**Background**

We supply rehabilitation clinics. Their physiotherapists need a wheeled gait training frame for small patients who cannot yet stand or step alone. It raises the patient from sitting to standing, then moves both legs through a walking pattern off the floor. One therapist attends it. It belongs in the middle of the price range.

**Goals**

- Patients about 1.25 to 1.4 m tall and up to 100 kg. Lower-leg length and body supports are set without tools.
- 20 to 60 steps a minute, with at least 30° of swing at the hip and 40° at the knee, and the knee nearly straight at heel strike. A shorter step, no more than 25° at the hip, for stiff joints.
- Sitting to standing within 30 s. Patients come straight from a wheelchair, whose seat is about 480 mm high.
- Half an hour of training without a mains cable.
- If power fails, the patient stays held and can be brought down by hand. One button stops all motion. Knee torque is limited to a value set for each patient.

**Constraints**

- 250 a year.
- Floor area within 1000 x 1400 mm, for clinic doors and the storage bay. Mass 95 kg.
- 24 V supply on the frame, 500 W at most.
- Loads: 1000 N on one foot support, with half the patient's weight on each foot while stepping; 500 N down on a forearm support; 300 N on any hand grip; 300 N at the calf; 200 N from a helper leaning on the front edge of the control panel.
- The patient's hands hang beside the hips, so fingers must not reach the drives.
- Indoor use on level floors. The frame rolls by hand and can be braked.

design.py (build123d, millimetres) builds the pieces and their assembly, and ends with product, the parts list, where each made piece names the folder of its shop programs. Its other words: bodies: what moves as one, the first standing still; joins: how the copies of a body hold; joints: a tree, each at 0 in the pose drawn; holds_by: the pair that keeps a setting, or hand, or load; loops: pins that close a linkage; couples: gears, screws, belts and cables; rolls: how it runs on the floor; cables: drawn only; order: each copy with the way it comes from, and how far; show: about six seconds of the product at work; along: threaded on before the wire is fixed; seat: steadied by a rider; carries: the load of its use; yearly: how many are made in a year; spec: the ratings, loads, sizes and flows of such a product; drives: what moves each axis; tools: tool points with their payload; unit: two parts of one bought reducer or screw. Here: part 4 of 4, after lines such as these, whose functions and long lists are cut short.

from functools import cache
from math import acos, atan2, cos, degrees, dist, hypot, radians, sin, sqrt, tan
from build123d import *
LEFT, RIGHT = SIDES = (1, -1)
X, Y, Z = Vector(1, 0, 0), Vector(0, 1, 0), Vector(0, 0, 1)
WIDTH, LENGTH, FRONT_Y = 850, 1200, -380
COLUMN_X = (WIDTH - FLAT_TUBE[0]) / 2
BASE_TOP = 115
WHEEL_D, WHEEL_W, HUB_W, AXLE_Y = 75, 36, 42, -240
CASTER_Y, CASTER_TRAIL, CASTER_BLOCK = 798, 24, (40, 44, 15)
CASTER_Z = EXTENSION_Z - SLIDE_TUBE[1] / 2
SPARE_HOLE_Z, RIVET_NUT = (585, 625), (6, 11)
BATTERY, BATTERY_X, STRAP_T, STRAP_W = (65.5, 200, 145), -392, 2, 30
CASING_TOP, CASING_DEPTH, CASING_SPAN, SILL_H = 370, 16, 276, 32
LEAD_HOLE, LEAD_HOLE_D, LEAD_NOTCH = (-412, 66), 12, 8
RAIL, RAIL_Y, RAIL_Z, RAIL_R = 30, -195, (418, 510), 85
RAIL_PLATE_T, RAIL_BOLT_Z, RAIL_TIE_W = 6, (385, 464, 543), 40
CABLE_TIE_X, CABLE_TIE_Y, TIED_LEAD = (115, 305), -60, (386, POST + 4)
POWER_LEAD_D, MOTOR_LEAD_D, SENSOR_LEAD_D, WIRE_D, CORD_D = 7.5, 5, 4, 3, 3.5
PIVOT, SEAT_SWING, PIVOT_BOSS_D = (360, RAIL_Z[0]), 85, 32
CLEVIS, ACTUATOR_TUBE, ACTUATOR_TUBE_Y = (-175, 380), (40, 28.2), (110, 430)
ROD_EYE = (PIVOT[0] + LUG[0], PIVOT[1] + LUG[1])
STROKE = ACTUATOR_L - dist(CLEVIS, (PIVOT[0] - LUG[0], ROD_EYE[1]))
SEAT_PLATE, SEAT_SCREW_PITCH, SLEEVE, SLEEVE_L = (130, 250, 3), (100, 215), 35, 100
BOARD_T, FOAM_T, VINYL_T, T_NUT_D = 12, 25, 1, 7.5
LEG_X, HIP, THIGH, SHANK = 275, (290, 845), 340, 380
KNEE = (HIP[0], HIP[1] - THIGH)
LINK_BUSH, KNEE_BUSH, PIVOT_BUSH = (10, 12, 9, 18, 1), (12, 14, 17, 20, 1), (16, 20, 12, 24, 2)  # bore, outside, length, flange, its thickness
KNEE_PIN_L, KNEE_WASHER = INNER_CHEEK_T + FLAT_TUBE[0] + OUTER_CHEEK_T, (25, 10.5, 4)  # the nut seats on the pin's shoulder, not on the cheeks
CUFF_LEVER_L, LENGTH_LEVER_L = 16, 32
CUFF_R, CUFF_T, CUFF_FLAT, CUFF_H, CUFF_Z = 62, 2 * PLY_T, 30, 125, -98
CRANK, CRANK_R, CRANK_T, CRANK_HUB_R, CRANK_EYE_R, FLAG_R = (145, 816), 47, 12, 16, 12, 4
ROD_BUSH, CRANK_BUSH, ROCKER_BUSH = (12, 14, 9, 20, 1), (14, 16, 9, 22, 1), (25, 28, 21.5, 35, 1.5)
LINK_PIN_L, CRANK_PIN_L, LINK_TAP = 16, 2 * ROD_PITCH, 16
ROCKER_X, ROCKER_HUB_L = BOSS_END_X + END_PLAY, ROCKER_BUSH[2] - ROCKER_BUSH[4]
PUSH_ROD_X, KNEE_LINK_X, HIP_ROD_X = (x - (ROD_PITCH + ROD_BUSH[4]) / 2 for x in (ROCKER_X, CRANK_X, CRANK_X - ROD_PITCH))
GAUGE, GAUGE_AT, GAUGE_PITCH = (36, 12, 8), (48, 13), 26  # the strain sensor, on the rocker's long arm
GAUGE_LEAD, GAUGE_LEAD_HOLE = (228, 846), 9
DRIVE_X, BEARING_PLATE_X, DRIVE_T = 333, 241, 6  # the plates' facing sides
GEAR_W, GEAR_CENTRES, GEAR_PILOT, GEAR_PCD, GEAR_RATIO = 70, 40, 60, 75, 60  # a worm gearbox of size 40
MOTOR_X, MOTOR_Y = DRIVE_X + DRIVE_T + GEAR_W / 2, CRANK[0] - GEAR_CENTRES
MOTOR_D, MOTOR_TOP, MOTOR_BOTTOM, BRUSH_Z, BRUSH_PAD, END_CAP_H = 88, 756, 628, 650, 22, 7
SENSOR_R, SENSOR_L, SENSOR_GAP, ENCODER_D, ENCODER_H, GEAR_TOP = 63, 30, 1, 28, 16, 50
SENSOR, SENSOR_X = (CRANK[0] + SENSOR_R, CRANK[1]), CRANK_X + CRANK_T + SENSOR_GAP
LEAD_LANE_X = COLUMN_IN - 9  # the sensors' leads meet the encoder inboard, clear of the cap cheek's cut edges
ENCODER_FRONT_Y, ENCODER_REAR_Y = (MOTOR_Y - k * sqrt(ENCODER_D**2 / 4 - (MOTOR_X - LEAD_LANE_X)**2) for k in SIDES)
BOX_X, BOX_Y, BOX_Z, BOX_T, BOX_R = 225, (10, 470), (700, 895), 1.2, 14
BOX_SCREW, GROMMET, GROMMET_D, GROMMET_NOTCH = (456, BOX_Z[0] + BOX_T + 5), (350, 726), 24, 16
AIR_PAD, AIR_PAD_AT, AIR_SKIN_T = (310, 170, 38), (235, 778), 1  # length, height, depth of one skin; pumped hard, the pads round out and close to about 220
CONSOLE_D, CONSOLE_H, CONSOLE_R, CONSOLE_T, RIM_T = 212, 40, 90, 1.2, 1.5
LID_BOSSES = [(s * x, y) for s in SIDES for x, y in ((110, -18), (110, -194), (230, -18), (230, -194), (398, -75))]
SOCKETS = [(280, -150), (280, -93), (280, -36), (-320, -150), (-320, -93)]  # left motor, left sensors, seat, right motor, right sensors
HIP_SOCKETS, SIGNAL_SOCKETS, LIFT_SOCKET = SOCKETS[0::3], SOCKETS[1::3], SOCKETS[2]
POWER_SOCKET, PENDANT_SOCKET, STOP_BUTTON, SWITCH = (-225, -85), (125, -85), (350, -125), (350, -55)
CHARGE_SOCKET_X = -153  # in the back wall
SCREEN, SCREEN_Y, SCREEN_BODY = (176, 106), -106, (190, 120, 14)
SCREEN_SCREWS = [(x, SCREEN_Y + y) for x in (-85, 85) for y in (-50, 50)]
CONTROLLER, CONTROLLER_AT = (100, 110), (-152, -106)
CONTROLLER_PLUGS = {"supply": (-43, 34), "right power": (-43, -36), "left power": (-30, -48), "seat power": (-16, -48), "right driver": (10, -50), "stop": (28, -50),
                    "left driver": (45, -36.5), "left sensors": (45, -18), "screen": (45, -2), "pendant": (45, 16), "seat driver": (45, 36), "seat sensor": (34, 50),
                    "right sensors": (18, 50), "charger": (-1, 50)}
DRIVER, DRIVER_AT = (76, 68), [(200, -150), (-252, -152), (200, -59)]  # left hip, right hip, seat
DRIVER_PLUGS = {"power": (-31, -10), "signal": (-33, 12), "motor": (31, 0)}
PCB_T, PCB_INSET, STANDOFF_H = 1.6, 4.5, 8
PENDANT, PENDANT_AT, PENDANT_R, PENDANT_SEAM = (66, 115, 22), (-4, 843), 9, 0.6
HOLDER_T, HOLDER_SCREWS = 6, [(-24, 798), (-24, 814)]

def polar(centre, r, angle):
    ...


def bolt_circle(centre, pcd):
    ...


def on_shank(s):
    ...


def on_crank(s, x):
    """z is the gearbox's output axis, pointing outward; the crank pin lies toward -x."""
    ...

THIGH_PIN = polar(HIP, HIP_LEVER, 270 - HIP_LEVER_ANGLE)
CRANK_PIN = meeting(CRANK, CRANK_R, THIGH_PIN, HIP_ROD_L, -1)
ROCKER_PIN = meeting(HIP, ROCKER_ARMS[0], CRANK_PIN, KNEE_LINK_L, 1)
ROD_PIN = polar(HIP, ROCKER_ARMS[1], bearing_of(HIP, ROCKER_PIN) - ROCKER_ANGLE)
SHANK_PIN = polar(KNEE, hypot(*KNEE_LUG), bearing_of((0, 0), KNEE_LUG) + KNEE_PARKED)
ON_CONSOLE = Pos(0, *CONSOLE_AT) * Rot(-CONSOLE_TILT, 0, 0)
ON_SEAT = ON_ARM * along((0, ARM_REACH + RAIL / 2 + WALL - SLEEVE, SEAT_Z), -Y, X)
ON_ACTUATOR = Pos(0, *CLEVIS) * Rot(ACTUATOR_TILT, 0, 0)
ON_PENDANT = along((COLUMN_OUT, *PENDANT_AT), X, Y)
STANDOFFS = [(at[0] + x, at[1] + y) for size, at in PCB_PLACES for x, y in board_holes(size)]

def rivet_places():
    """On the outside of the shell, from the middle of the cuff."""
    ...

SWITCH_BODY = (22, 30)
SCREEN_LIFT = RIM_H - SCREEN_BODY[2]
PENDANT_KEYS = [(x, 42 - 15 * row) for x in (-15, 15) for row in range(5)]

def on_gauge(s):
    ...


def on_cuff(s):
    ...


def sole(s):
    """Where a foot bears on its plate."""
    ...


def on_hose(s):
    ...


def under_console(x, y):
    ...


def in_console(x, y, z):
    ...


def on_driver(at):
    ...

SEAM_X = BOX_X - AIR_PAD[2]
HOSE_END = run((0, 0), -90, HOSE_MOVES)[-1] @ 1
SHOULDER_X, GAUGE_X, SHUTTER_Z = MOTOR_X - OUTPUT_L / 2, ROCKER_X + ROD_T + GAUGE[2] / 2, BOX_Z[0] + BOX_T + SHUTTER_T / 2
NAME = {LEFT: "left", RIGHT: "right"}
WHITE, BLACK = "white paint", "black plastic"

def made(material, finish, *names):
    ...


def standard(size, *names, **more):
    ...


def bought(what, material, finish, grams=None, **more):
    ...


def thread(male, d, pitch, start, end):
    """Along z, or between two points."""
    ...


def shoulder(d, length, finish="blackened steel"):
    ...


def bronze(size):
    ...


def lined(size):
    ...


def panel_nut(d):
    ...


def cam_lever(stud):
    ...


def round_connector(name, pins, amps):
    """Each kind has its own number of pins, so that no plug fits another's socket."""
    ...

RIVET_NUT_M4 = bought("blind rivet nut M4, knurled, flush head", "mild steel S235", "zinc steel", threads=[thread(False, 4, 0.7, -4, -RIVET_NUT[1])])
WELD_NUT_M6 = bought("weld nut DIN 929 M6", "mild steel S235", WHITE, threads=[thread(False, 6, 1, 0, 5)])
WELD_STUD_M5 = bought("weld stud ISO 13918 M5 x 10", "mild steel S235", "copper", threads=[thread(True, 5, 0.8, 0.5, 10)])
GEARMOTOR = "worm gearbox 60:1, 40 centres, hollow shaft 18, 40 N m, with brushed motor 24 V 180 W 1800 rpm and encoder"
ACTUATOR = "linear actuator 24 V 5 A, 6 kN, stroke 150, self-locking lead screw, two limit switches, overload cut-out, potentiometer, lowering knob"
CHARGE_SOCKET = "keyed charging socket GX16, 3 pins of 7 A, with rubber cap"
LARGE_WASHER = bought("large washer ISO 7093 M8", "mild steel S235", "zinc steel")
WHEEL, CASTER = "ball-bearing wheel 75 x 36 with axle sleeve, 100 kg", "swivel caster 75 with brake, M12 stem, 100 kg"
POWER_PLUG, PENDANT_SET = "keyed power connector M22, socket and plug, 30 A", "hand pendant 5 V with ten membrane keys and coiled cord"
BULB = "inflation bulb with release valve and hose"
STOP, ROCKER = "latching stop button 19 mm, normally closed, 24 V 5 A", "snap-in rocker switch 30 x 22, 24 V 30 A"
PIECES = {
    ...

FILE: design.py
    **made("steel DC01", WHITE, "Column cap", "Cap cheek", "Column cover", "Battery casing", "Battery strap", "Left box band", "Right box band", "Box lid",
           "Box floor", "Box side", "Cuff shell", "Console floor", "Console rim", "Console back", "Console lid", "Bracket face", "Bracket cheek", "Crank guard",
           "Extension shim", "Casing sill"),
    **made("structural steel S355", WHITE, "Rear extension", "Front rail", "Rail plate", "Beam plate", "Clevis tab", "Seat arm", "Seat lug", "Link boss", "Arm stud", "Inner knee cheek",
           "Outer knee cheek", "Shank", "Foot arm", "Foot plate", "Cuff bracket", "Left rest plate", "Right rest plate", "Handle plate", "Left handle", "Right handle"),
    **made("structural steel S355", "zinc steel", "Left drive plate", "Right drive plate", "Crank", "Crank shaft", "Knee rocker"),
    **made("mild steel S235", "zinc steel", "Bearing plate", "Hip rod", "Knee link", "Rocker hub", "Shank nut plate"),
    **made("steel DC01", "zinc steel", "Shutter rail"),
    **made("acetal (POM)", "white plastic", "Shutter"),
    **made("steel C45", "blackened steel", "Hip shaft", "Pivot pin"),
    **made("aluminium 6061-T6", "aluminium", "Pillar", "Bearing housing"),
    **made("plywood", "black paint", "Seat board", "Arm board"),
    **made("foam", "dark grey foam", "Seat foam", "Arm foam", "Wrist foam"),
    **made("fabric", "black fabric", "Cuff", "Cuff liner", "Trunk pad"),
    **made("leather", "#2a292c plastic", "Seat cover", "Arm cover"),
    **made("fabric", "black fabric", "Left air pad skin", "Right air pad skin"),  # nylon with an airtight, weldable polyurethane coat
    **made("fabric", "black fabric", "Toe strap", "Heel strap", "Cuff strap", "Belt"),
    **made("fabric", "#333335 fabric", "Belt keeper"),
    **made("PA12", "white plastic", "Pendant holder"),
    **made("FR4", "green", "Controller board", "Driver board"),
    **{name: {"folder": "lid_boss", "material": "mild steel S235", "finish": WHITE} for name in ("Box boss", "Floor boss")},

    **standard("ISO7380 M3x6", "Board screw"), **standard("ISO7380 M4x6", "Guide screw"), **standard("ISO7380 M3x30", "Screen screw"), **standard("ISO4032 M5", "Strap nut"),
    **standard("ISO7380 M4x8", "Guard screw", "Box screw", "Floor screw", "Lid screw"), **standard("ISO7380 M4x12", "Cover screw", "Casing screw"), **standard("ISO7380 M5x10", "Extension screw"),
    **standard("ISO7380 M5x12", "Handle screw"), **standard("ISO7380 M6x12", "Housing screw", "Cushion screw"),
    **standard("ISO7380 M6x16", "Pad screw"), **standard("ISO7380 M6x45", "Beam bolt"), **standard("ISO7380 M6x55", "Bow bolt"),
    **standard("ISO7380 M6x65", "Cheek bolt"), **standard("ISO7380 M8x20", "Inner pillar screw", "Rocker screw"), **standard("ISO7380 M8x60", "Axle bolt"),
    **standard("ISO7380 M8x65", "Rail bolt"), **standard("ISO7380 M8x90", "Console bolt"), **standard("ISO4762 M8x20", "Outer pillar screw"),
    **standard("ISO4762 M8x55", "Drive bolt"), **standard("ISO10642 M4x16", "Holder screw"), **standard("ISO10642 M6x16", "Gearbox screw"),
    **standard("ISO7380 M8x16", "Pivot screw", "Shaft screw"), **standard("ISO7380 M10x35", "Crank screw"), **standard("ISO7380 M4x16", "Gauge screw"),
    **standard("DIN1587 M6", "Bow nut", "Beam nut", "Cheek nut", finish=WHITE), **standard("DIN1587 M8", "Rail nut", "Console nut", finish=WHITE),
    **standard("DIN1587 M10", "Knee nut", finish=WHITE),
    **standard("ISO7040 M8", "Clevis nut", "Axle nut", "Drive nut"),
    **standard("ISO7089 M6", "Rest washer"), **standard("ISO7089 M8", "Rocker washer"), **standard("ISO7089 M10", "Crank washer"),
    **standard("STANDOFF M3x8", "Standoff"), **standard("STANDOFF M4x5", "Guide post"), **standard("STUD M6x16", "Shell stud"), **standard("RIVET 4x5", "Cuff rivet"),
    **standard("BEARING 6204", "Bearing outer ring", "Bearing inner ring"),
    "Crank pin": bought("hardened and ground inner ring IR 10 x 14 x 20", "bearing steel 100Cr6", "steel"),
    "Rocker pin": bought("hardened and ground inner ring IR 8 x 12 x 10", "bearing steel 100Cr6", "steel"),
    "Circlip": bought("circlip DIN 471 25 x 1.2", "spring steel", "blackened steel", flexible=True),
    "Link pin": shoulder(10, LINK_PIN_L), "Clevis pin": shoulder(10, 40, "zinc steel"), "Knee pin": shoulder(12, KNEE_PIN_L),
    "Link bush": lined(LINK_BUSH), "Rod bush": lined(ROD_BUSH), "Crank bush": lined(CRANK_BUSH), "Rocker bush": lined(ROCKER_BUSH),
    "Knee bush": lined(KNEE_BUSH), "Pivot bush": bronze(PIVOT_BUSH),
    "Key": bought("parallel key DIN 6885 A 6 x 6 x 50", "steel C45", "steel"), "Stop pin": bought("spring pin ISO 8752 4 x 25", "spring steel", "blackened steel"),
    "Pivot washer": LARGE_WASHER, "Shaft washer": LARGE_WASHER, "Rivet washer": bought("large washer ISO 7093 M4", "stainless steel 304", "stainless steel"),
    "Nut pad": bought("self-adhesive foam ring 20 x 8, 20 thick, squeezed to 15", "foam", "dark grey foam"),
    "Strap stud": WELD_STUD_M5, "Lever nut": WELD_NUT_M6, "Knob nut": WELD_NUT_M6,
    "Cover nut": RIVET_NUT_M4, "Casing nut": RIVET_NUT_M4, "Holder nut": RIVET_NUT_M4,
    "Knee washer": bought("thick washer DIN 7349 M10", "mild steel S235", WHITE),
    "T-nut": bought("pronged T-nut M6", "mild steel S235", "zinc steel", threads=[thread(False, 6, 1, 0.5, -10)]),
    "Slide nut": bought("serrated channel nut M8 with spring", "mild steel S235", "zinc steel", threads=[thread(False, 8, 1.25, 0, 8)]),
    "Sensor nut": panel_nut(8), "Socket nut": panel_nut(16), "Charge nut": panel_nut(16), "Stop nut": panel_nut(19), "Power socket nut": panel_nut(22),
    "Bow spacer": bought("spacer sleeve 12 x 6.4 x 3", "mild steel S235", "zinc steel"), "Screen spacer": bought(f"spacer sleeve 6 x 3.2 x {SCREEN_LIFT:g}", "aluminium 6061-T6", "aluminium"),
    "Upright plug": bought("tube plug 30 x 30 x 3, white", "LDPE", "white plastic"),
    "Arm plug": bought("tube plug 30 x 30 x 3", "LDPE", BLACK),
    "Grip plug": bought("round tube plug 25", "rubber EPDM", "#2c2c2e rubber"),
    "Grommet": bought("split grommet 24", "rubber EPDM", "black rubber"), "Lead grommet": bought("split grommet 12", "rubber EPDM", "black rubber"),
    "Plate grommet": bought("split grommet 9", "rubber EPDM", "black rubber"),
    "Cable tie": bought("cable tie 4 x 200", "PA6", BLACK, flexible=True), "Post tie": bought("cable tie 4 x 200", "PA6", BLACK, flexible=True),
    "Handle grip": bought("foam handle sleeve 30 x 25", "foam", "#2c2c2e rubber"),
    "Upright grip": bought("foam handle grip 34 x 25, closed", "foam", "#2c2c2e rubber"),
    "Bulb": bought(BULB, "rubber NR", "black rubber", 35), "Hose": bought(BULB, "rubber NR", "black rubber"),
    "Cuff buckle": bought("side-release buckle 38", "acetal (POM)", BLACK),
    "Belt buckle": bought("side-release buckle 50", "acetal (POM)", BLACK),
    "Length lever": cam_lever(LENGTH_LEVER_L), "Cuff lever": cam_lever(CUFF_LEVER_L),
    "Wing knob": bought("wing knob M6", "PA6-GF30", BLACK, threads=[thread(False, 6, 1, 0, 14)]),
    "Seat knob": bought("lobed knob 56, M8 x 16", "PA6-GF30", BLACK, 60, threads=[thread(True, 8, 1.25, 0, -16)]),
    "Rest knob": bought("lobed knob 34, M6 x 40", "PA6-GF30", BLACK, 22, threads=[thread(True, 6, 1, 0, -40)]),
    "Rest lever": bought("ratchet clamp lever M6 x 16, about 45 long", "PA6-GF30", BLACK, 20, threads=[thread(True, 6, 1, 0, -16)]),

    "Front tyre": bought(WHEEL, "TPU", "#38383a rubber"), "Front hub": bought(WHEEL, "PP", "light grey plastic"),
    "Axle sleeve": bought(WHEEL, "mild steel S235", "zinc steel"),
    "Caster stem": bought(CASTER, "mild steel S235", "zinc steel", threads=[thread(True, 12, 1.75, 0, 15)]),
    "Caster fork": bought(CASTER, "PA6-GF30", "#dededc plastic"), "Caster tyre": bought(CASTER, "TPU", "#48484a rubber"),
    "Caster hub": bought(CASTER, "PP", "light grey plastic"), "Caster axle": bought(CASTER, "mild steel S235", "zinc steel"),
    "Gear case": bought(GEARMOTOR, "aluminium A380", "aluminium", 1400,
                        threads=[thread(False, 6, 1, (s * GEAR_W / 2, *p), (s * (GEAR_W / 2 - 12), *p)) for s in SIDES for p in bolt_circle((0, 0), GEAR_PCD)]),
    "Worm wheel": bought(GEARMOTOR, "phosphor bronze", "bronze", 650), "Motor can": bought(GEARMOTOR, "mild steel S235", "#8a857c metal", 1500),
    "Armature": bought(GEARMOTOR, "electrical steel M400-50A", "copper", 1000), "Brush cap": bought(GEARMOTOR, "bakelite", BLACK),
    "Encoder": bought(GEARMOTOR, "ABS", BLACK, 30),
    "Home sensor": bought("inductive proximity sensor M8 x 1, NPN, 5 to 30 V", "stainless steel 303", "stainless steel", threads=[thread(True, 8, 1, 0, SENSOR_L)]),
    "Strain sensor": bought("screw-on strain sensor with amplifier, 5 V, 0.5 to 4.5 V for 100 um/m either way, with flexing lead", "stainless steel 303", "stainless steel"),
    "Actuator case": bought(ACTUATOR, "PA6-GF30", BLACK, 1500), "Actuator tube": bought(ACTUATOR, "aluminium 6063-T6", "aluminium", 200),
    "Actuator rod": bought(ACTUATOR, "stainless steel 304", "chrome", 450), "Lowering knob": bought(ACTUATOR, "PA6-GF30", BLACK),
    "Battery": bought("LiFePO4 battery 24 V 15 Ah with protection board, thermistor, 30 A fuse and lead", "ABS", "#1c3f8f plastic", 3200),
    "Charge socket": bought(CHARGE_SOCKET, "zinc", "#c9b99a metal", 10, threads=[thread(True, 16, 1, 0, -9)]), "Charge cap": bought(CHARGE_SOCKET, "rubber EPDM", "black rubber"),
    "Touch screen": bought("serial touch screen 7 inch, 5 V 2.5 W", "glass", "#15202b plastic", 280,
                           threads=[thread(False, 3, 0.5, (x, y - SCREEN_Y, -SCREEN_BODY[2]), (x, y - SCREEN_Y, 8 - SCREEN_BODY[2])) for x, y in SCREEN_SCREWS]),
    **round_connector("Hip", 4, 7), **round_connector("Signal", 6, 4), **round_connector("Lift", 7, 4),
    "Power socket": bought(POWER_PLUG, "PA6 V0", BLACK, threads=[thread(True, 22, 1, 0, -9)]), "Power plug": bought(POWER_PLUG, "PA6 V0", BLACK),
    "Pendant socket": bought("keyed DIN connector, socket and angled plug", "PA6", "#d9d7d0 plastic", threads=[thread(True, 16, 1, 0, -9)]),
    "Pendant plug": bought("keyed DIN connector, socket and angled plug", "PVC", "#d9d7d0 plastic"),
    "Stop switch": bought(STOP, "stainless steel 304", "chrome", 25, threads=[thread(True, 19, 1, 0, -12)]), "Stop button": bought(STOP, "aluminium 6061-T6", "red paint", 8),
    "Power switch": bought(ROCKER, "PA6 V0", BLACK), "Switch rocker": bought(ROCKER, "PC", "green plastic"),
    "Pendant": bought(PENDANT_SET, "ABS", "#dcdbd6 plastic", 110), "Pendant key": bought(PENDANT_SET, "PET", "#1e88e0 plastic"),
}


def some(name, first, last=None):
    return [f"{name}-{k}" for k in range(first, (last or first) + 1)]


def of(s, *names):
    """The copies on one side. A name stands for one copy a side, (name, n) for n."""
    counts = [name if isinstance(name, tuple) else (name, 1) for name in names]
    return [copy for name, n in counts for copy in some(name, 1 + n * (s == RIGHT), n + n * (s == RIGHT))]


def one(s, name, n=1, k=0):
    return of(s, (name, n))[k]


def handed(s, name):
    return f"{NAME[s].title()} {name}-1"


def joined(how, first, *others):
    return [[first, other, how] for other in others]


def bodies_of(s):
    eyes, bushes = of(s, ("Crank bush", 2)), of(s, ("Rod bush", 3))
    bodies = {
        "rotor": of(s, "Armature"),
        "crank": of(s, "Worm wheel", "Crank", "Crank shaft", "Key", "Shaft washer", "Shaft screw", "Crank pin", "Crank washer", "Crank screw"),
        "hip rod": of(s, "Hip rod") + [eyes[0], bushes[0]],
        "knee link": of(s, "Knee link") + [eyes[1], bushes[1]],
        "rocker": of(s, "Knee rocker", "Rocker hub", "Rocker bush", ("Rocker pin", 2), ("Rocker washer", 2), ("Rocker screw", 2), "Strain sensor", ("Gauge screw", 2)),
        "push rod": of(s, "Push rod", "Link bush") + [bushes[2]],
        "shutter": of(s, "Shutter"),
        "thigh": of(s, "Thigh", "Hip boss", "Thigh arm", "Arm stud", "Circlip", "Hip shaft", ("Bearing inner ring", 2), "Knee boss", ("Knee bush", 2)),
        "shank": of(s, "Shank", "Shank slider", "Stop pin", "Knee pin", "Knee washer", "Knee nut", "Inner knee cheek", "Outer knee cheek", "Link boss", ("Cheek bolt", 2), ("Cheek nut", 2),
                    "Length lever", "Lever nut", "Cuff lever", "Shank nut plate", "Nut pad", "Foot arm", "Foot plate", "Toe strap", "Heel strap", "Cuff bracket", "Cuff shell", "Shell stud",
                    "Wing knob", "Cuff", "Cuff liner", ("Cuff rivet", 4), ("Rivet washer", 4), "Cuff strap", "Cuff buckle", "Foot collar", "Link pin"),
        "front wheel": of(s, "Front tyre", "Front hub"),
        "caster": of(s, "Caster fork", "Caster axle"),
        "rear wheel": of(s, "Caster tyre", "Caster hub"),
    }
    return {f"{NAME[s]} {body}": copies for body, copies in bodies.items()}


def joints_of(s):
    def hinge(name, on, moves, at, axis, **more):
        on = on if on == "frame" else f"{NAME[s]} {on}"
        return {"name": f"{NAME[s]} {name}", "type": "hinge", "on": on, "moves": f"{NAME[s]} {moves}", "at": [s * at[0], *at[1:]], "axis": list(axis), **more}

    return [
        hinge("crank", "frame", "crank", (MOTOR_X, *CRANK), X),
        hinge("rotor", "frame", "rotor", (MOTOR_X, MOTOR_Y, MOTOR_TOP), Z),
        hinge("hip", "frame", "thigh", (LEG_X, *HIP), -X, range=[-13, 25]),
        hinge("knee", "thigh", "shank", (LEG_X, *KNEE), X, range=[-2, 48]),
        hinge("crank pin", "crank", "hip rod", (HIP_ROD_X, *CRANK_PIN), X),
        hinge("link pin", "crank", "knee link", (KNEE_LINK_X, *CRANK_PIN), X),
        hinge("rocker", "thigh", "rocker", (ROCKER_X + ROCKER_HUB_L / 2, *HIP), X),
        hinge("rod pin", "rocker", "push rod", (PUSH_ROD_X, *ROD_PIN), X),
        {"name": f"{NAME[s]} shutter", "type": "slide", "on": "frame", "moves": f"{NAME[s]} shutter", "at": [s * LEG_X, HIP[0], SHUTTER_Z], "axis": list(Y), "range": [-65, 34]},
        hinge("front wheel", "frame", "front wheel", (COLUMN_X, AXLE_Y, WHEEL_D / 2), X),
        hinge("swivel", "frame", "caster", (COLUMN_X, CASTER_Y, CASTER_Z), Z),
        hinge("rear wheel", "caster", "rear wheel", (COLUMN_X, CASTER_Y - CASTER_TRAIL, WHEEL_D / 2), X),
    ]


def joins_of(s):
    """Welds are MIG on tube and plate, TIG on sheet; the air pads' seams are high-frequency welds."""
    o = lambda *args: one(s, *args)
    band, eyes, bushes, cheeks = handed(s, "box band"), of(s, ("Crank bush", 2)), of(s, ("Rod bush", 3)), of(s, ("Bracket cheek", 2))
    skins = of(s, "Left air pad skin", "Right air pad skin")[::s]
    return [
        *joined("weld", o("Side rail"), *of(s, "Front post", "Rear post", "Brace", ("Wheel cheek", 2))),
        *joined("weld", o("Front post"), *of(s, "Brace", "Column cap", "Cap cheek", "Handle nut plate", ("Post sleeve", 5))),
        *[[post, nut, "crimp"] for post, nut in zip(4 * of(s, "Front post") + 4 * of(s, "Rear post"), of(s, ("Cover nut", 8)))],  # rivet nuts are set
        *joined("weld", o("Rear post"), *of(s, "Column cap", "Cap cheek", "Loop handle", "Box side")),
        *joined("weld", o("Column cap"), o("Cap cheek")),
        *[[post, spacer, "weld"] for post, spacer in zip(2 * of(s, "Front post") + 2 * of(s, "Rear post"), of(s, ("Drive spacer", 4)))],
        *joined("weld", "Front bow-1", o("Bow spigot")),
        *joined("weld", o("Rear extension"), o("Caster block"), o("Extension nut plate"), o("Extension shim")),
        *joined("weld", o("Rail plate"), *some("Front rail", 1, 2)),
        *joined("weld", o("Beam gusset"), "Seat beam-1", "Seat strut-1"),
        *joined("weld", "Beam upright-1", o("Clevis tab")),
        *joined("press", "Pivot boss-1", o("Pivot bush")),
        *joined("weld", "Seat arm-1", o("Seat lug")),
        *joined("weld", o("Crank"), o("Crank shaft")),
        *joined("press", o("Hip shaft"), *of(s, "Hip boss", ("Bearing inner ring", 2))),
        *joined("press", o("Hip rod"), eyes[0], bushes[0]), *joined("press", o("Knee link"), eyes[1], bushes[1]), *joined("press", o("Push rod"), bushes[2], o("Link bush")),
        *joined("weld", o("Knee rocker"), o("Rocker hub")), *joined("press", o("Rocker hub"), o("Rocker bush")), *joined("snap", o("Hip boss"), o("Circlip")),
        *joined("weld", o("Thigh"), o("Hip boss"), o("Knee boss")), *joined("weld", o("Thigh arm"), o("Hip boss"), o("Arm stud")),
        *joined("press", o("Knee boss"), *of(s, ("Knee bush", 2))),
        *joined("weld", o("Inner knee cheek"), o("Link boss")), *joined("weld", o("Shank"), o("Inner knee cheek"), o("Outer knee cheek"), o("Lever nut")),
        *joined("press", o("Shank"), o("Stop pin")), *joined("glue", o("Shank nut plate"), o("Nut pad")),
        *joined("weld", o("Foot arm"), o("Foot collar"), o("Foot plate")), *joined("weld", o("Foot collar"), o("Shank slider")),
        *joined("tie", o("Foot plate"), o("Toe strap"), o("Heel strap")),  # sewn round one bar, and closed by hook-and-loop
        *joined("press", o("Cuff shell"), o("Shell stud")), *joined("sew", o("Cuff"), o("Cuff liner")),
        *joined("sew", o("Cuff strap"), o("Cuff"), o("Cuff buckle")),  # one end is drawn tight through the buckle's ladder lock
        *joined("weld", band, *of(s, "Box lid", ("Floor boss", 3))), *joined("weld", o("Box floor"), o("Box boss")),
        *joined("press", o("Box floor"), *of(s, ("Guide post", 6))), [o("Front post"), o("Post tie"), "tie"],
        *joined("snap", band, o("Grommet")), [*skins, "weld"], *joined("glue", o("Hose"), *skins),
        *joined("glue", band, skins[0]),  # by self-adhesive hook-and-loop, so that the pad peels off
        *[[o("Rest socket", 2, k), o(other, 2, k), "weld"] for k in range(2) for other in ("Rest base", "Knob nut")],
        *joined("weld", handed(s, "rest plate"), *of(s, ("Rest post", 2), "Grip tube")),
        *joined("press", o("Grip tube"), o("Upright grip")),
        *joined("glue", o("Arm board"), o("Arm foam"), o("Arm cover")), *joined("glue", o("Arm foam"), o("Wrist foam")),  # the cover is stapled as well
        *joined("press", o("Arm board"), *(some("T-nut", 5, 8) if s == LEFT else some("T-nut", 9, 12))),
        *joined("weld", o("Bracket face"), *cheeks, *of(s, ("Bracket spacer", 2))),
        ["Console rim-1", cheeks[0], "weld"], ["Console back-1", cheeks[1], "weld"],
        *joined("weld", o("Handle plate"), handed(s, "handle")), *joined("press", handed(s, "handle"), o("Handle grip"), o("Grip plug")),
    ]


JOINS = [
    *joins_of(LEFT), *joins_of(RIGHT),
    *joined("weld", "Rail tie-1", *some("Front rail", 1, 2)), *joined("tie", "Front rail-1", *some("Cable tie", 1, 3)),
    *joined("crimp", "Front post-2", *some("Casing nut", 1, 2)), *joined("crimp", "Rear post-2", *some("Casing nut", 3, 4)),  # rivet nuts are set
    *joined("crimp", "Console rim-1", *some("Holder nut", 1, 2)),  # rivet nuts are set
    *joined("weld", one(RIGHT, "Side rail"), *some("Strap stud", 1, 2)),
    *joined("weld", "Beam upright-1", "Beam plate-1", "Seat beam-1", "Seat strut-1"), *joined("weld", "Seat beam-1", "Pivot boss-1"),
    ["Beam upright-1", "Upright plug-1", "press"], ["Seat arm-1", "Arm plug-1", "press"], *joined("press", "Actuator case-1", "Actuator tube-1", "Lowering knob-1"),
    ["Seat plate-1", "Seat sleeve-1", "weld"], *joined("glue", "Seat board-1", "Seat foam-1", "Seat cover-1"),  # the cover is stapled as well
    *joined("press", "Seat board-1", *some("T-nut", 1, 4)),
    # The rear pad is sewn to one belt only: the other draws out of its keeper, and the pad swings aside to let the patient in
    *joined("sew", "Trunk pad-1", "Trunk pad-2", *some("Belt", 1, 2), *some("Belt keeper", 1, 2)), *joined("sew", "Trunk pad-3", "Trunk pad-4", "Belt-3", *some("Belt keeper", 3, 4)),
    *joined("sew", "Belt buckle-1", "Belt-3", "Belt-4"),  # the free belt is drawn tight through the buckle's ladder lock
    ["Battery casing-1", "Casing sill-1", "weld"], ["Battery casing-1", "Lead grommet-1", "snap"],
    *joined("weld", "Console lid-1", "Console rim-1", "Console back-1"), ["Console rim-1", "Console back-1", "weld"],
    *joined("weld", "Console lid-1", *some("Lid boss", 1, len(LID_BOSSES))), *joined("press", "Console floor-1", *some("Standoff", 1, len(STANDOFFS))),
    ["Console lid-1", "Power switch-1", "snap"], ["Pendant holder-1", "Pendant-1", "rests"],
]


# Order of assembly. Plain nuts, end screws and all screws of the hip drives go in with medium threadlocker.

def put(copies, way=None, travel=40, **more):
    step = {"put": [copies] if isinstance(copies, str) else copies, **more}
    return step if way is None else {**step, "from": [round(v, 5) for v in way], "travel": travel}


def group(name, way, travel, *steps, **more):
    """Builds a unit aside, and puts it in."""
    flat = [step for item in steps for step in (item if isinstance(item, list) else [item])]
    return [{"group": name, "steps": flat}, put(f"@{name}", way, travel, **more)]


def way_of(place, direction):
    return (place * Pos(direction)).position - place.position


def side_frame(s):
    c = lambda *names: of(s, *names)
    return [put(c("Side rail")), put(c("Front post", "Rear post"), Z), put(c(("Post sleeve", 5)), -Y, 60), put(c("Handle nut plate"), Z, 60),
            *([put(some("Strap stud", 1, 2), Z)] if s == RIGHT else []), put(c("Brace"), Z - Y), put(c(("Wheel cheek", 2)), -Z), put(c("Column cap"), Z),
            put(c("Cap cheek"), -s * X), put(c("Loop handle"), Y), put(c("Box side"), -s * X), put(c(("Drive spacer", 4)), -s * X, 60), put(c(("Cover nut", 8)), s * X),
            *([put(some("Casing nut", 1, 4), X)] if s == RIGHT else [])]


def running_gear(s):
    c = lambda *names: of(s, *names)
    return [
        put(c(("Bow bolt", 2)), s * X, 60), put(c(("Bow spacer", 2)), -s * X), put(c(("Bow nut", 2)), -s * X),
        *group(f"{NAME[s]} extension", Y, 130, put(c("Rear extension")), put(c("Caster block"), Y, 50), put(c("Extension nut plate"), -Y, 120),
               put(c("Extension shim"), -Z)),
        put(c(("Extension screw", 2)), Z),
        put(c("Caster stem", "Caster fork", "Caster axle", "Caster tyre", "Caster hub"), -Z),
        put(c("Front tyre", "Front hub", "Axle sleeve"), -Z, 70), put(c("Axle bolt"), s * X, 60), put(c("Axle nut"), -s * X),
    ]


def hip_drive(s):
    c, out, name = (lambda *names: of(s, *names)), s * X, NAME[s]
    eyes, bushes, housings, screws = c(("Crank bush", 2)), c(("Rod bush", 3)), c(("Bearing housing", 2)), c(("Housing screw", 8))
    pins = [[put(one(s, f"Rocker {part}", 2, k), way) for part in ("pin", "washer", "screw")] for k, way in enumerate((out, -out))]
    bearings = [list(rings) for rings in zip(c(("Bearing outer ring", 2)), c(("Bearing inner ring", 2)))]
    return group(
        f"{name} hip drive", -out, 120,
        put(handed(s, "drive plate")), put(housings[0], -out), put(screws[:4], -out),
        put(c("Gear case", "Worm wheel", "Motor can", "Armature", ("Brush cap", 2), "Encoder"), out, 100), put(c(("Gearbox screw", 4)), -out),
        put(c("Home sensor"), out), put(c("Sensor nut"), out), put(c("Plate grommet"), out),
        group(f"{name} crank", -out, 100, put(c("Crank shaft")), put(c("Crank"), -out), put(c("Key"), way_of(on_crank(s, 0), X), 10)),
        put(c("Shaft washer"), out), put(c("Shaft screw"), out),
        group(f"{name} thigh", -out, 90, put(c("Thigh")),
              put(c("Hip boss"), Z), group(f"{name} thigh arm", -out, 70, put(c("Thigh arm")), put(c("Arm stud"), out)), put(c("Knee boss"), -Z),
              put(one(s, "Knee bush", 2, 0), X), put(one(s, "Knee bush", 2, 1), -X), put(c("Hip shaft"), -out, 110),
              group(f"{name} hip rod", out, 40, put(c("Hip rod")), put(eyes[0], out), put(bushes[0], -out)),
              group(f"{name} rocker", out, 50, put(c("Knee rocker")), put(c("Rocker hub"), out), put(c("Rocker bush"), out), put(c("Strain sensor"), out), put(c(("Gauge screw", 2)), out),
                    group(f"{name} knee link", out, 40, put(c("Knee link")), put([eyes[1], bushes[1]], out)), pins[0],
                    group(f"{name} push rod", -out, 40, put(c("Push rod")), put(bushes[2], out)), pins[1]),
              put(c("Circlip"), out), put(bearings[0], out), put(bearings[1], -out)),
        put(c("Crank pin"), -out), put(c("Crank washer"), -out), put(c("Crank screw"), -out),
        put(c(("Pillar", 3)), -out), put(c(("Outer pillar screw", 3)), out),
        group(f"{name} bearing plate", -out, 40, put(c("Bearing plate")), put(housings[1], out), put(screws[4:], out)),
        put(c(("Inner pillar screw", 3)), -out), put(c("Crank guard"), out, 130), put(c(("Guard screw", 2)), out),
    ) + [put(c(("Drive bolt", 4)), out, 130), put(c(("Drive nut", 4))[:2], -out, 120), put(c(("Drive nut", 4))[2:], -out, 15)]


def hip_box(s):
    c, out = (lambda *names: of(s, *names)), s * X
    skins = c("Left air pad skin", "Right air pad skin")[::s]
    return [
        *group(f"{NAME[s]} hip box", -out, 160, put(handed(s, "box band")), put(c(("Floor boss", 3)), -Z), put(c("Box lid"), Z), put(c("Grommet"), -Y, 10)),
        *group(f"{NAME[s]} box floor", -Z, 230, put(c("Box floor")), put(c("Box boss"), Z), put(c(("Guide post", 6)), -Z, 10), put(c("Shutter"), Z),
               put(c(("Shutter rail", 2)), Z), put(c(("Guide screw", 6)), Z)),
        put(c(("Floor screw", 3)), -Z), put(c("Box screw"), out, 10), put(c("Link bush"), out, 20),
        *[step for k, end in enumerate(("front", "rear")) for step in
          group(f"{NAME[s]} {end} socket", Z, 40, put(one(s, "Rest base", 2, k)), put(one(s, "Rest socket", 2, k), Z), put(one(s, "Knob nut", 2, k), -out))],
        put(c(("Rest washer", 4)), Z), put(c(("Rest lever", 4)), Z),
    ], group(f"{NAME[s]} air pad", -out, 40, put(skins[0]), put(skins[1], -out)) + [put(c("Hose", "Bulb"), -Z, 15)]


def lower_leg(s):
    c, out, name = (lambda *names: of(s, *names)), s * X, NAME[s]
    rear, up = way_of(on_shank(s), Y), way_of(on_shank(s), Z)
    return group(
        f"{name} lower leg", -up, 70,
        put(c("Shank")), group(f"{name} knee cheek", -out, 50, put(c("Inner knee cheek")), put(c("Link boss"), out, 20)),
        put(c("Lever nut"), -rear), put(c("Outer knee cheek"), out), group(f"{name} cuff nut", up, 100, put(c("Shank nut plate")), put(c("Nut pad"), -rear)),
        put(c(("Cheek bolt", 2)), -out, 70), put(c(("Cheek nut", 2)), out),
        group(f"{name} foot", -up, 110, put(c("Foot arm")), put(c("Foot collar"), up), put(c("Shank slider"), up), put(c("Foot plate"), up), put(c("Toe strap", "Heel strap"), in_place="threaded")),
        put(c("Stop pin"), rear, 30), put(c("Cuff bracket"), rear - out, 30), put(c("Length lever", "Cuff lever"), rear, 45),
        # The cuff's strap is sewn on while it lies flat
        group(f"{name} cuff", rear, 20, put(c("Cuff")), put(c("Cuff strap"), in_place="wound"), put(c("Cuff buckle"), rear),
              group(f"{name} shell", -rear, 30, put(c("Cuff shell")), put(c("Shell stud"), rear)),
              [put(copy, k * way_of(on_cuff(s), way), 20) for piece, k in (("Rivet washer", -1), ("Cuff rivet", 1)) for copy, (_, way) in zip(c((piece, 4)), rivet_places())],
              put(c("Cuff liner"), up, CUFF_H)),
        put(c("Wing knob"), -rear, 20),
    ) + [put(c("Knee pin"), -out, 80), put(c("Knee washer"), out, 20), put(c("Knee nut"), out, 20), put(c("Link pin"), out, 40)]


def forearm_rest(s):
    c, first = (lambda *names: of(s, *names)), 5 if s == LEFT else 9
    return group(
        f"{NAME[s]} rest", Z, 90,
        put(handed(s, "rest plate")), put(c(("Rest post", 2)), -Z), put(c("Grip tube"), Z), put(c("Upright grip"), Z, 110),
        group(f"{NAME[s]} arm pad", Z, 40, put(c("Arm board")), put(some("T-nut", first, first + 3), Z), put(c("Arm foam"), Z), put(c("Wrist foam"), Z), put(c("Arm cover"), Z, 60)),
        put(c(("Pad screw", 4)), -Z),
    ) + [put(c(("Rest knob", 2)), -s * X, 90)]


def front_handle(s):
    tube = handed(s, "handle")
    return group(f"{NAME[s]} handle", -Y, 40, put(of(s, "Handle plate")), put(tube, -Y), put(of(s, "Handle grip"), in_place="threaded"),  # slid round the bend
                 put(of(s, "Grip plug"), -s * X)) + [put(of(s, ("Handle screw", 4)), -Y, 30)]


def console():
    up = way_of(ON_CONSOLE, Z)
    brackets = [group(f"{NAME[s]} bracket", -up, 40, put(of(s, "Bracket face")), put(of(s, ("Bracket spacer", 2)), Y), put(one(s, "Bracket cheek", 2, 0), s * X),
                      put(one(s, "Bracket cheek", 2, 1), -s * X)) for s in SIDES]
    plugs = [put([f"{kind} socket-{k}", f"{kind} plug-{k}"], -up) for kind, k in (("Hip", 1), ("Hip", 2), ("Signal", 1), ("Signal", 2), ("Lift", 1), ("Pendant", 1), ("Power", 1))]
    return [
        *group("console", -Y, 80,
               put("Console lid-1"), put("Console rim-1", -up), put("Console back-1", -up), put(some("Lid boss", 1, len(LID_BOSSES)), -up), *brackets,
               put(some("Holder nut", 1, 2), X), put(["Stop switch-1", "Stop button-1"], up), put("Stop nut-1", -up), put(["Power switch-1", "Switch rocker-1"], up),
               put(["Charge socket-1", "Charge cap-1"], way_of(ON_CONSOLE, Y)), put("Charge nut-1", way_of(ON_CONSOLE, -Y), 20)),
        *[put(of(s, ("Console nut", 2)), s * X) for s in SIDES], put(some("Console bolt", 1, 4), -Y, 95),
        *group("console floor", -up, 60,
               put("Console floor-1"), put(some("Standoff", 1, len(STANDOFFS)), -up, 12), *plugs, put(some("Socket nut", 1, 6) + ["Power socket nut-1"], up),
               put(["Controller board-1", *some("Driver board", 1, 3)], up), put(some("Board screw", 1, len(STANDOFFS)), up),
               put(some("Screen spacer", 1, 4), up), put("Touch screen-1", up), put(some("Screen screw", 1, 4), -up)),
        put(some("Lid screw", 1, len(LID_BOSSES)), -up, 50),
    ]


def seat():
    return [
        *group("seat arm", Y, 60, put("Seat arm-1"), put("Seat lug-1", X), put("Seat lug-2", -X)), put("Pivot pin-1", X, 60),
        *for_both(lambda s: [put(of(s, "Pivot washer"), s * X), put(of(s, "Pivot screw"), s * X)]),
        put(["Actuator case-1", "Lowering knob-1", "Actuator tube-1", "Actuator rod-1"], -Z, 60), put(some("Clevis pin", 1, 2), X, 60), put(some("Clevis nut", 1, 2), -X, 20),
        put("Slide nut-1", Z, 120), put("Arm plug-1", Z),
        *group("seat", Z, 160, put("Seat plate-1"), put("Seat sleeve-1", Y),
               group("seat cushion", -Y, 40, put("Seat board-1"), put(some("T-nut", 1, 4), -Y), put("Seat foam-1", -Y), put("Seat cover-1", -Y, 50)),
               put(some("Cushion screw", 1, 4), Y)),
        put("Seat knob-1", Y),
    ]


def for_both(steps):
    return [step for s in SIDES for step in steps(s)]


ORDER = [
    *group("bow", None, 0, put("Front bow-1"), put(some("Bow spigot", 1, 2), Y)),
    *for_both(lambda s: group(f"{NAME[s]} side frame", Y, 80, side_frame(s))),
    *for_both(running_gear),
    *group("rail frame", -Y, 40, put("Front rail-1"), put("Rail tie-1", Z), put("Front rail-2", Z), put(some("Rail plate", 1, 2), Y)),
    put(some("Rail bolt", 1, 6), -Y, 70), put(some("Rail nut", 1, 6), Y),
    *group("seat beam", Y, 40, put("Beam upright-1"), put("Beam plate-1", -Y), put("Seat beam-1", Y), put("Seat strut-1", Z), put(["Pivot boss-1"], Y),
           put(["Beam gusset-1", "Clevis tab-1"], X), put(["Beam gusset-2", "Clevis tab-2"], -X), put("Pivot bush-1", X), put("Pivot bush-2", -X),
           put("Upright plug-1", Z)),
    put(some("Beam bolt", 1, 8), -Y, 45), put(some("Beam nut", 1, 8), Y),
    *seat(), *for_both(hip_drive), *for_both(lambda s: hip_box(s)[0]),
    put("Battery-1", -X, 70), put("Battery strap-1", Z, 180), put(some("Strap nut", 1, 2), Z),
    *group("battery casing", X, 60, put("Battery casing-1"), put("Casing sill-1", X), put("Lead grommet-1", Z)),
    put(some("Casing screw", 1, 4), X),
    *for_both(lower_leg), put(some("Cable tie", 1, 3) + some("Post tie", 1, 2), in_place="tied"),
    *for_both(front_handle), *console(), *for_both(lambda s: hip_box(s)[1]), *for_both(forearm_rest),
    put(some("Belt", 1, 4), in_place="threaded"), put("Trunk pad-1", Y), put("Trunk pad-2", Y), put("Trunk pad-3", -Y), put("Trunk pad-4", -Y),
    put(some("Belt keeper", 1, 2), -Y), put(some("Belt keeper", 3, 4), Y),
    put("Belt buckle-1", Y),
    *for_both(lambda s: [put(of(s, "Column cover"), s * X), put(of(s, ("Cover screw", 8)), s * X)]),
    put("Pendant holder-1", X), put(some("Holder screw", 1, 2), X), put(["Pendant-1", *some("Pendant key", 1, len(PENDANT_KEYS))], Z, 130),
]


# Cables

def cable(d, *points, finish="black rubber"):
    """points: (place, direction), or (place, direction, body) for what moves."""
    return {"d": d, "finish": finish, "through": [[(body or ["frame"])[0], list(Vector(at)), list(Vector(way).normalized())] for at, way, *body in points]}


def rounded(r, *corners):
    """The points of a run with rounded corners."""
    corners = [Vector(corner) for corner in corners]
    ways = [(b - a).normalized() for a, b in zip(corners, corners[1:])]
    points = [(corners[0], ways[0])]
    for corner, before, after in zip(corners[1:], ways, ways[1:]):
        back = r * tan(radians(before.get_angle(after)) / 2)
        points += [(corner - before * back, before), (corner + after * back, after)]
    points.append((corners[-1], ways[-1]))
    return [point for point, last in zip(points, [None] + points) if not last or (point[0] - last[0]).length > 0.2]


def console_wire(d, *corners):
    return cable(d, *rounded(3.6 * d, *[in_console(*p).position for p in corners]))


def signal_wire(start, *via, end=None, lane=22):
    """It rises from a header, runs over (x, y) points, and comes down on end."""
    return console_wire(WIRE_D, start, *[(*p[:2], lane) for p in (start, *via)], *([(*end[:2], lane), end] if end else []))


def controller_plug(name, *mouth):
    """A header's pins, or the mouth of a terminal."""
    return tuple(Vector(CONTROLLER_AT) + (*CONTROLLER_PLUGS[name], STANDOFF_H + PCB_T) + Vector(*mouth))


def driver_plug(k, name, *mouth):
    return tuple((ON_CONSOLE.inverse() * on_driver(DRIVER_AT[k]) * Pos(*DRIVER_PLUGS[name], PCB_T) * Pos(Vector(*mouth))).position)

def console_wires():
    tail, lug, mouth, rise, high = 9, 7.3, 5, 5, 31
    level, (inlet_x, inlet_y), switch_x = STANDOFF_H + PCB_T + rise, POWER_SOCKET, SWITCH[0] - SWITCH_BODY[1] / 2
    plus, minus = [controller_plug("supply", -mouth, dy, rise) for dy in (2.5, -2.5)]
    left, seat_feed = [controller_plug(name, 0, -mouth, rise) for name in ("left power", "seat power")]
    charger = controller_plug("charger")
    fed = [driver_plug(k, "power", -mouth, 0, rise) for k in range(3)]
    outputs = [(driver_plug(k, "motor", mouth, 0, rise), SOCKETS[socket], s) for k, socket, s in ((0, 0, LEFT), (1, 3, RIGHT), (2, 2, LEFT))]
    return [
        console_wire(4, (inlet_x, inlet_y + 4, tail), (inlet_x, inlet_y + 4, high), (inlet_x, -29, high), (305, -29, high), (320, SWITCH[1] + 5, high), (switch_x, SWITCH[1] + 5, high)),
        console_wire(4, plus, (plus[0] - 16, *plus[1:]), (plus[0] - 16, -36, high - 6), (295, -36, high), (315, SWITCH[1] - 5, high), (switch_x, SWITCH[1] - 5, high)),
        console_wire(4, (inlet_x, inlet_y - 4, tail), (inlet_x, inlet_y - 4, 25), (-266, inlet_y - 4, 25), (-266, -42, 20), (-232, -42, level), (-232, *minus[1:]), minus),
        console_wire(MOTOR_LEAD_D, left, (left[0], -185.5, level), (115, -185.5, level), (140, *fed[0][1:]), fed[0]),
        console_wire(MOTOR_LEAD_D, seat_feed, (seat_feed[0], -178.5, level), (100, -178.5, level), (144, -115, level), (144, *fed[2][1:]), fed[2]),
        cable(MOTOR_LEAD_D, *[(in_console(*p).position, -X) for p in (controller_plug("right power", -mouth, 0, rise), fed[1])]),
        *[cable(MOTOR_LEAD_D, *[(in_console(*p).position, s * X) for p in (start, (x - s * 8, y, lug))]) for start, (x, y), s in outputs],
        signal_wire(controller_plug("stop"), (controller_plug("stop")[0], -184), (STOP_BUTTON[0], -184), (STOP_BUTTON[0], STOP_BUTTON[1] - 8)),
        signal_wire(controller_plug("screen"), (-SCREEN_BODY[0] / 2, controller_plug("screen")[1]), lane=high),
        signal_wire(controller_plug("pendant"), end=(*PENDANT_SOCKET, tail)),
        signal_wire(controller_plug("left sensors"), (150, -106), (245, -106), end=(*SOCKETS[1], tail)),
        signal_wire(controller_plug("right sensors"), (controller_plug("right sensors")[0], -28), (SOCKETS[4][0], -28), end=(*SOCKETS[4], tail), lane=24.5),
        signal_wire(controller_plug("seat sensor"), (controller_plug("seat sensor")[0] + 30, -40), (245, -40), end=(*LIFT_SOCKET, tail)),
        cable(WIRE_D, *rounded(10, *[in_console(*p).position for p in ((CHARGE_SOCKET_X, -tail, CONSOLE_H / 2), (*charger[:2], CONSOLE_H / 2), charger)])),
        signal_wire(controller_plug("left driver"), end=driver_plug(0, "signal")),
        signal_wire(controller_plug("right driver"), (controller_plug("right driver")[0], -190), (driver_plug(1, "signal")[0], -190), end=driver_plug(1, "signal")),
        signal_wire(controller_plug("seat driver"), (110, -68), end=driver_plug(2, "signal")),
    ]


def plug_end(at, length=34):
    return (under_console(*at) * Pos(0, 0, length)).position, way_of(ON_CONSOLE, -Z)


def through_grommet(s, dx, dz):
    return [((s * (GROMMET[0] + dx), BOX_Y[0] + dy, GROMMET[1] + dz), Y) for dy in (-6, 6)]


def down_the_column(s):
    """In at the grommet, over the motor and down behind the front post, where it is tied."""
    return [*through_grommet(s, 5, 2), ((s * 359, 44, 757), Z), ((s * 361, 46, 772), Z), ((s * 389, 59, 803), s * X), ((s * 416, 58, 772), -Z), ((s * 416, 58, 700), -Z),
            ((s * 408, 57, 640), -Z), *[((s * TIED_LEAD[0], TIED_LEAD[1], SPARE_HOLE_Z[0] + dz), -Z) for dz in (4, -4)]]


def drive_leads(s):
    motor, sensors = HIP_SOCKETS[s == RIGHT], SIGNAL_SOCKETS[s == RIGHT]
    x, z = s * LEAD_LANE_X, CRANK[1] + GEAR_TOP + ENCODER_H / 2
    sensor_end = SENSOR_X + SENSOR_L
    loop_x, sag = (abs(motor[0]) + GROMMET[0]) / 2, 712 if s == LEFT else 698
    return [
        cable(MOTOR_LEAD_D, plug_end(motor), ((s * loop_x, -105, sag), Y + s * X / 4), *through_grommet(s, -1, -6),
              ((s * (GROMMET[0] - 1), MOTOR_Y - sqrt(MOTOR_D**2 / 4 - (MOTOR_X - GROMMET[0] + 1)**2), GROMMET[1] - 6), Y)),
        cable(SENSOR_LEAD_D, plug_end(sensors), ((s * (loop_x - 6), -70, sag + 8), Y + s * X / 4), *through_grommet(s, -5, 3),
              ((s * 346, 44, 757), Z), ((s * 352, 48, 852), Z), ((x, ENCODER_FRONT_Y, z), Y)),
        cable(WIRE_D, *rounded(12, (x, ENCODER_REAR_Y, z), (x, SENSOR[0], z), (s * (sensor_end + 16), *SENSOR), (s * sensor_end, *SENSOR))),
    ]


def gauge_lead(s):
    """It lies in a loose half turn round the rocker's hub, passes the drive plate, and joins the sensor lead at the encoder."""
    x, z, loop = s * GAUGE_X, CRANK[1] + GEAR_TOP + ENCODER_H - 4, 38
    start = (on_gauge(s) * Pos(0, -GAUGE_PITCH / 4, GAUGE[1] / 2)).position
    return cable(WIRE_D, (start, way_of(on_gauge(s), Z - Y / 2), f"{NAME[s]} rocker"), ((x, *polar(HIP, loop, 30)), (0, *polar((0, 0), 1, 120)), f"{NAME[s]} rocker"),
                 ((x, *polar(HIP, loop, 130)), (0, *polar((0, 0), 1, 220))),
                 *rounded(12, (s * (DRIVE_X - 4), *GAUGE_LEAD), (s * LEAD_LANE_X, *GAUGE_LEAD), (s * LEAD_LANE_X, GAUGE_LEAD[0], z), (s * LEAD_LANE_X, ENCODER_REAR_Y, z)))


def seat_lead():
    z = RAIL_Z[0] - (RAIL + MOTOR_LEAD_D) / 2 - 0.1
    gland = (ON_ACTUATOR * Pos(26, 110, 0)).position
    return cable(MOTOR_LEAD_D, plug_end(LIFT_SOCKET), ((312, -52, 716), X + Y / 5), *down_the_column(LEFT), ((*TIED_LEAD, RAIL_BOLT_Z[2]), -Z),
                 *[((412, 58, height), -Z) for height in (RAIL_BOLT_Z[1], z + 22)], ((387, 58, z), -X), ((369, 40, z), -Y), ((369, -4, z), -Y),
                 ((COLUMN_X, CABLE_TIE_Y + 4, z), -Y), ((COLUMN_X, RAIL_Y + RAIL_R, z), -Y), ((COLUMN_X - RAIL_R, RAIL_Y, z), -X), ((CABLE_TIE_X[1] - 4, RAIL_Y, z), -X),
                 ((sum(CABLE_TIE_X) / 2, RAIL_Y, z - 22), -X), ((CABLE_TIE_X[0] + 4, RAIL_Y, z), -X), ((CABLE_TIE_X[0] - 4, RAIL_Y, z), -X), ((70, -140, 380), Y), (gland, -X, "actuator"))


def battery_lead():
    return cable(POWER_LEAD_D, plug_end(POWER_SOCKET, 52), ((-285, -95, 692), Y / 2 - X), *down_the_column(RIGHT), ((-TIED_LEAD[0], TIED_LEAD[1], 470), -Z),
                 *[((*LEAD_HOLE, CASING_TOP + dz), -Z) for dz in (6, -6)], ((BATTERY_X + 19, 110, BASE_TOP + BATTERY[2]), -Z))


COIL_AT, COIL_TOP, COIL_R, COIL_PITCH, COIL_TURNS = (442, -18), 535, 12, 8, 32


def pendant_cord():
    plug = (under_console(*PENDANT_SOCKET) * Pos(26, 0, 18)).position
    tail = (ON_PENDANT * Pos(0, -PENDANT[1] / 2 - 26, HOLDER_T + PENDANT[2] / 2)).position
    coil = [((*polar(COIL_AT, COIL_R, a), COIL_TOP - COIL_PITCH * (a + 90) / 360), (*polar((0, 0), COIL_R, a + 90), -COIL_PITCH / radians(360)))
            for a in range(-90, 360 * COIL_TURNS, 90)]
    return cable(CORD_D, (plug, X), ((215, -92, 715), (0.5, 0, -1)), ((300, -70, 610), (1, 0.3, -0.7)), ((405, -34, 552), (1, 0, -0.5)), *coil,
                 ((462, 95, 345), (0, 0.3, 1)), ((452, 55, 470), (-0.1, -0.7, 1)), ((444, 0, 600), Z), (tail, Z), finish="#d4d2cb plastic")


# Supply rails; there is no mains on the frame
#   29.2 V, 4 A from a separate medical charger on 220 V: charge socket > controller J14 > its 5 A fuse > the battery, with the rocker on. The charger's plug grounds the third pin, which drops K1.
#   24 V, 20 A (480 W) in use, and 500 W at most once the controller's firmware, which is not written, holds the two hip drivers to 470 W together: battery (30 A fuse) > 2 x 2.5 mm2 > power plug > rocker switch > controller J1 > its 25 A fuse.
#   24 V for the control, 1 A: the 2 A fuse F3 beside the main one > converter U2, stop button, and all that follows the button.
#   24 V for the drives: relay K1 on the controller, whose coil is fed through the stop button > J2, J3, J4 > J1 of the three drivers.
#   24 V behind the stop button: controller J5, J6, J7 > J3 of the drivers > their relays and gate drive. Without it, the relays short the motors, which stop within 5 degrees of crank.
#   5 V, 1 A: converter U2 on the controller > processor, screen, encoders, home and strain sensors, seat potentiometer and pendant.
# Loads and inputs
#   Left and right hip motor, 9.5 A: J2 of its driver > hip plug, two pins a line > motor lead. At 12 A the driver's comparator shorts the motor until the stop button is cycled.
#   Seat actuator, 5 A, with its two limit switches in line: J2 of the third driver > lift plug, two pins a line > seat lead along the lower rail.
#   Seat potentiometer, 0.5 to 4.5 V, and 0 V if its lead is broken: seat lead > lift plug > controller J15.
#   Encoder, home sensor and strain sensor of each leg: sensor lead > signal plug > controller J9 or J10.
#   The strain sensor reads the knee's moment in the rocker, 13 mV a N m, at any place of the crank. Past the limit that is set for the patient, either way,
#   a comparator on the controller drops all the relays without the firmware, until the stop button is cycled.
#   Two relays on the controller pass on the 24 V behind the stop button, without the firmware: to the hip drivers only while a comparator on the potentiometer reads the seat up,
#   and to the seat's driver only while both home sensors see their flags.
#   Without power, a hexagon key in each motor's tail winds the leg home, and the actuator's knob lowers the seat.
#   J9 and J10 are JST PH and the drivers' headers JST XH, so that a sensor lead and a driver lead cannot be swapped.
#   Driver signals and current sense: J3 of each driver > controller J5, J6, J7. Stop button: J8. Screen: J11. Pendant: coiled cord > J12.
#   Each lead is drawn as one round cable, with all its cores
CABLES = [*for_both(drive_leads), *map(gauge_lead, SIDES), seat_lead(), battery_lead(), pendant_cord(), *console_wires()]

product = {
    "name": "Gait training rehabilitation frame",
    "yearly": 250,
    "pieces": PIECES,
    "bodies": {
        "frame": ["Front bow-1"], **bodies_of(LEFT), **bodies_of(RIGHT),
        "seat": ["Seat arm-1", "Seat lug-1", "Seat lug-2", "Arm plug-1", "Pivot pin-1", *some("Pivot washer", 1, 2), *some("Pivot screw", 1, 2), "Clevis pin-2", "Clevis nut-2",
                 "Seat plate-1", "Seat sleeve-1", "Slide nut-1", "Seat knob-1", "Seat board-1", "Seat foam-1", "Seat cover-1", *some("T-nut", 1, 4), *some("Cushion screw", 1, 4)],
        "actuator": ["Actuator case-1", "Lowering knob-1", "Actuator tube-1"],
        "actuator rod": ["Actuator rod-1"],
    },
    "joins": JOINS,
    # Settings that are locked in use are drawn fixed: shank 60 shorter, cuff 24 higher, 42 lower and 15 outward, seat 98 along its arm, rests 24 higher and 34 inward
    "joints": [
        *joints_of(LEFT), *joints_of(RIGHT),
        {"name": "actuator swing", "type": "hinge", "on": "frame", "moves": "actuator", "at": [0, *CLEVIS], "axis": list(X)},
        {"name": "seat lift", "type": "slide", "on": "actuator", "moves": "actuator rod", "at": [0, *ROD_EYE], "axis": list(way_of(ON_ACTUATOR, Y)), "range": [-STROKE, 0],
         "holds_by": ["Actuator case-1", "Actuator rod-1"]},
        {"name": "seat", "type": "hinge", "on": "frame", "moves": "seat", "at": [0, *PIVOT], "axis": list(-X), "range": [0, SEAT_SWING]},
    ],
    "loops": [
        *[{"between": [f"{NAME[s]} {rod}", f"{NAME[s]} {limb}"], "at": [s * x, *at], "axis": list(X)}
          for s in SIDES for rod, limb, x, at in (("hip rod", "thigh", HIP_ROD_X, THIGH_PIN), ("knee link", "rocker", KNEE_LINK_X, ROCKER_PIN), ("push rod", "shank", PUSH_ROD_X, SHANK_PIN))],
        *[{"between": [f"{NAME[s]} thigh", f"{NAME[s]} shutter"], "type": "slot", "along": list(Z), "at": [s * LEG_X, HIP[0], SHUTTER_Z], "axis": list(X)} for s in SIDES],
        {"between": ["actuator rod", "seat"], "at": [0, *ROD_EYE], "axis": list(X)},
    ],
    "couples": [{"follows": f"{NAME[s]} rotor", "drive": f"{NAME[s]} crank", "ratio": GEAR_RATIO, "between": of(s, "Armature", "Worm wheel"), "unit": True} for s in SIDES],
    # The motor gives 0.95 N m x 60 at 55%, which is 31 N m at 30 rpm, or 60 steps a minute; the peak is the driver's 12 A trip, and is the gearbox's rating.
    # Half a 100 kg patient on a foot asks 30 N m at most in the long step (19 rms), and 12 in the short one. The standing load of 1500 N puts 45 on the worm, which holds 80 at rest.
    # Worm and lead screw hold without power. The seat rises in 25 s.
    "drives": [
        *[{"joint": f"{NAME[s]} crank", "by": of(s, "Motor can", "Armature"), "rated": 31, "peak": 40, "speed": 180} for s in SIDES],
        {"joint": "seat lift", "by": ["Actuator case-1", "Actuator rod-1"], "rated": 6000, "peak": 6000, "speed": 6},
    ],
    # The seat lifts the whole patient; then each foot plate carries half of that weight through the step
    "tools": [
        {"on": "Seat cover-1", "at": list((ON_SEAT * Pos(0, 0, SEAT_PLATE[2] + BOARD_T + FOAM_T + VINYL_T)).position), "payload_kg": 100},
        *[{"on": one(s, "Foot plate"), "at": list(sole(s)), "payload_kg": 50} for s in SIDES],
    ],
    "carries": [{"on": ["Foot plate-1", "Foot plate-2"], "newtons": 1500}],
    "rolls": {"along": [0, -1, 0], "wheels": [[f"{NAME[s]} {wheel} wheel", one(s, tyre)] for s in SIDES for wheel, tyre in (("front", "Front tyre"), ("rear", "Caster tyre"))]},
    "cables": CABLES,
    "order": ORDER,
    "show": [
        {"move": {"seat lift": -STROKE}, "seconds": 1.2}, {"move": {"seat lift": 0}, "seconds": 1.2},
        {"move": {"left crank": 180}, "seconds": 0.8, "steady": True},
        {"move": {"left crank": 720, "right crank": 540}, "seconds": 3, "steady": True},
        {"move": {"right crank": 720}, "seconds": 0.8, "steady": True},
    ],
    "spec": {
        "size": [None, LENGTH, None], "grams": 95000, "volts": 24, "watts": 500,
        "loads": [{"on": "Foot plate-1", "newtons": 1000, "way": list(-Z), "at": list(sole(LEFT))}, {"on": "Cuff shell-1", "newtons": 300, "way": list(-Y)},
                  {"on": "Arm board-1", "newtons": 500, "way": list(-Z)}, {"on": "Grip tube-1", "newtons": 300, "way": list(Y)}],
        "flows": [{"of": "air", "bar": 0.3, "in": list((on_hose(s) * Pos(HOSE_END.X, 0, HOSE_END.Y - 48)).position), "out": [s * SEAM_X, *AIR_PAD_AT], "bore": 3} for s in SIDES],
    },
}
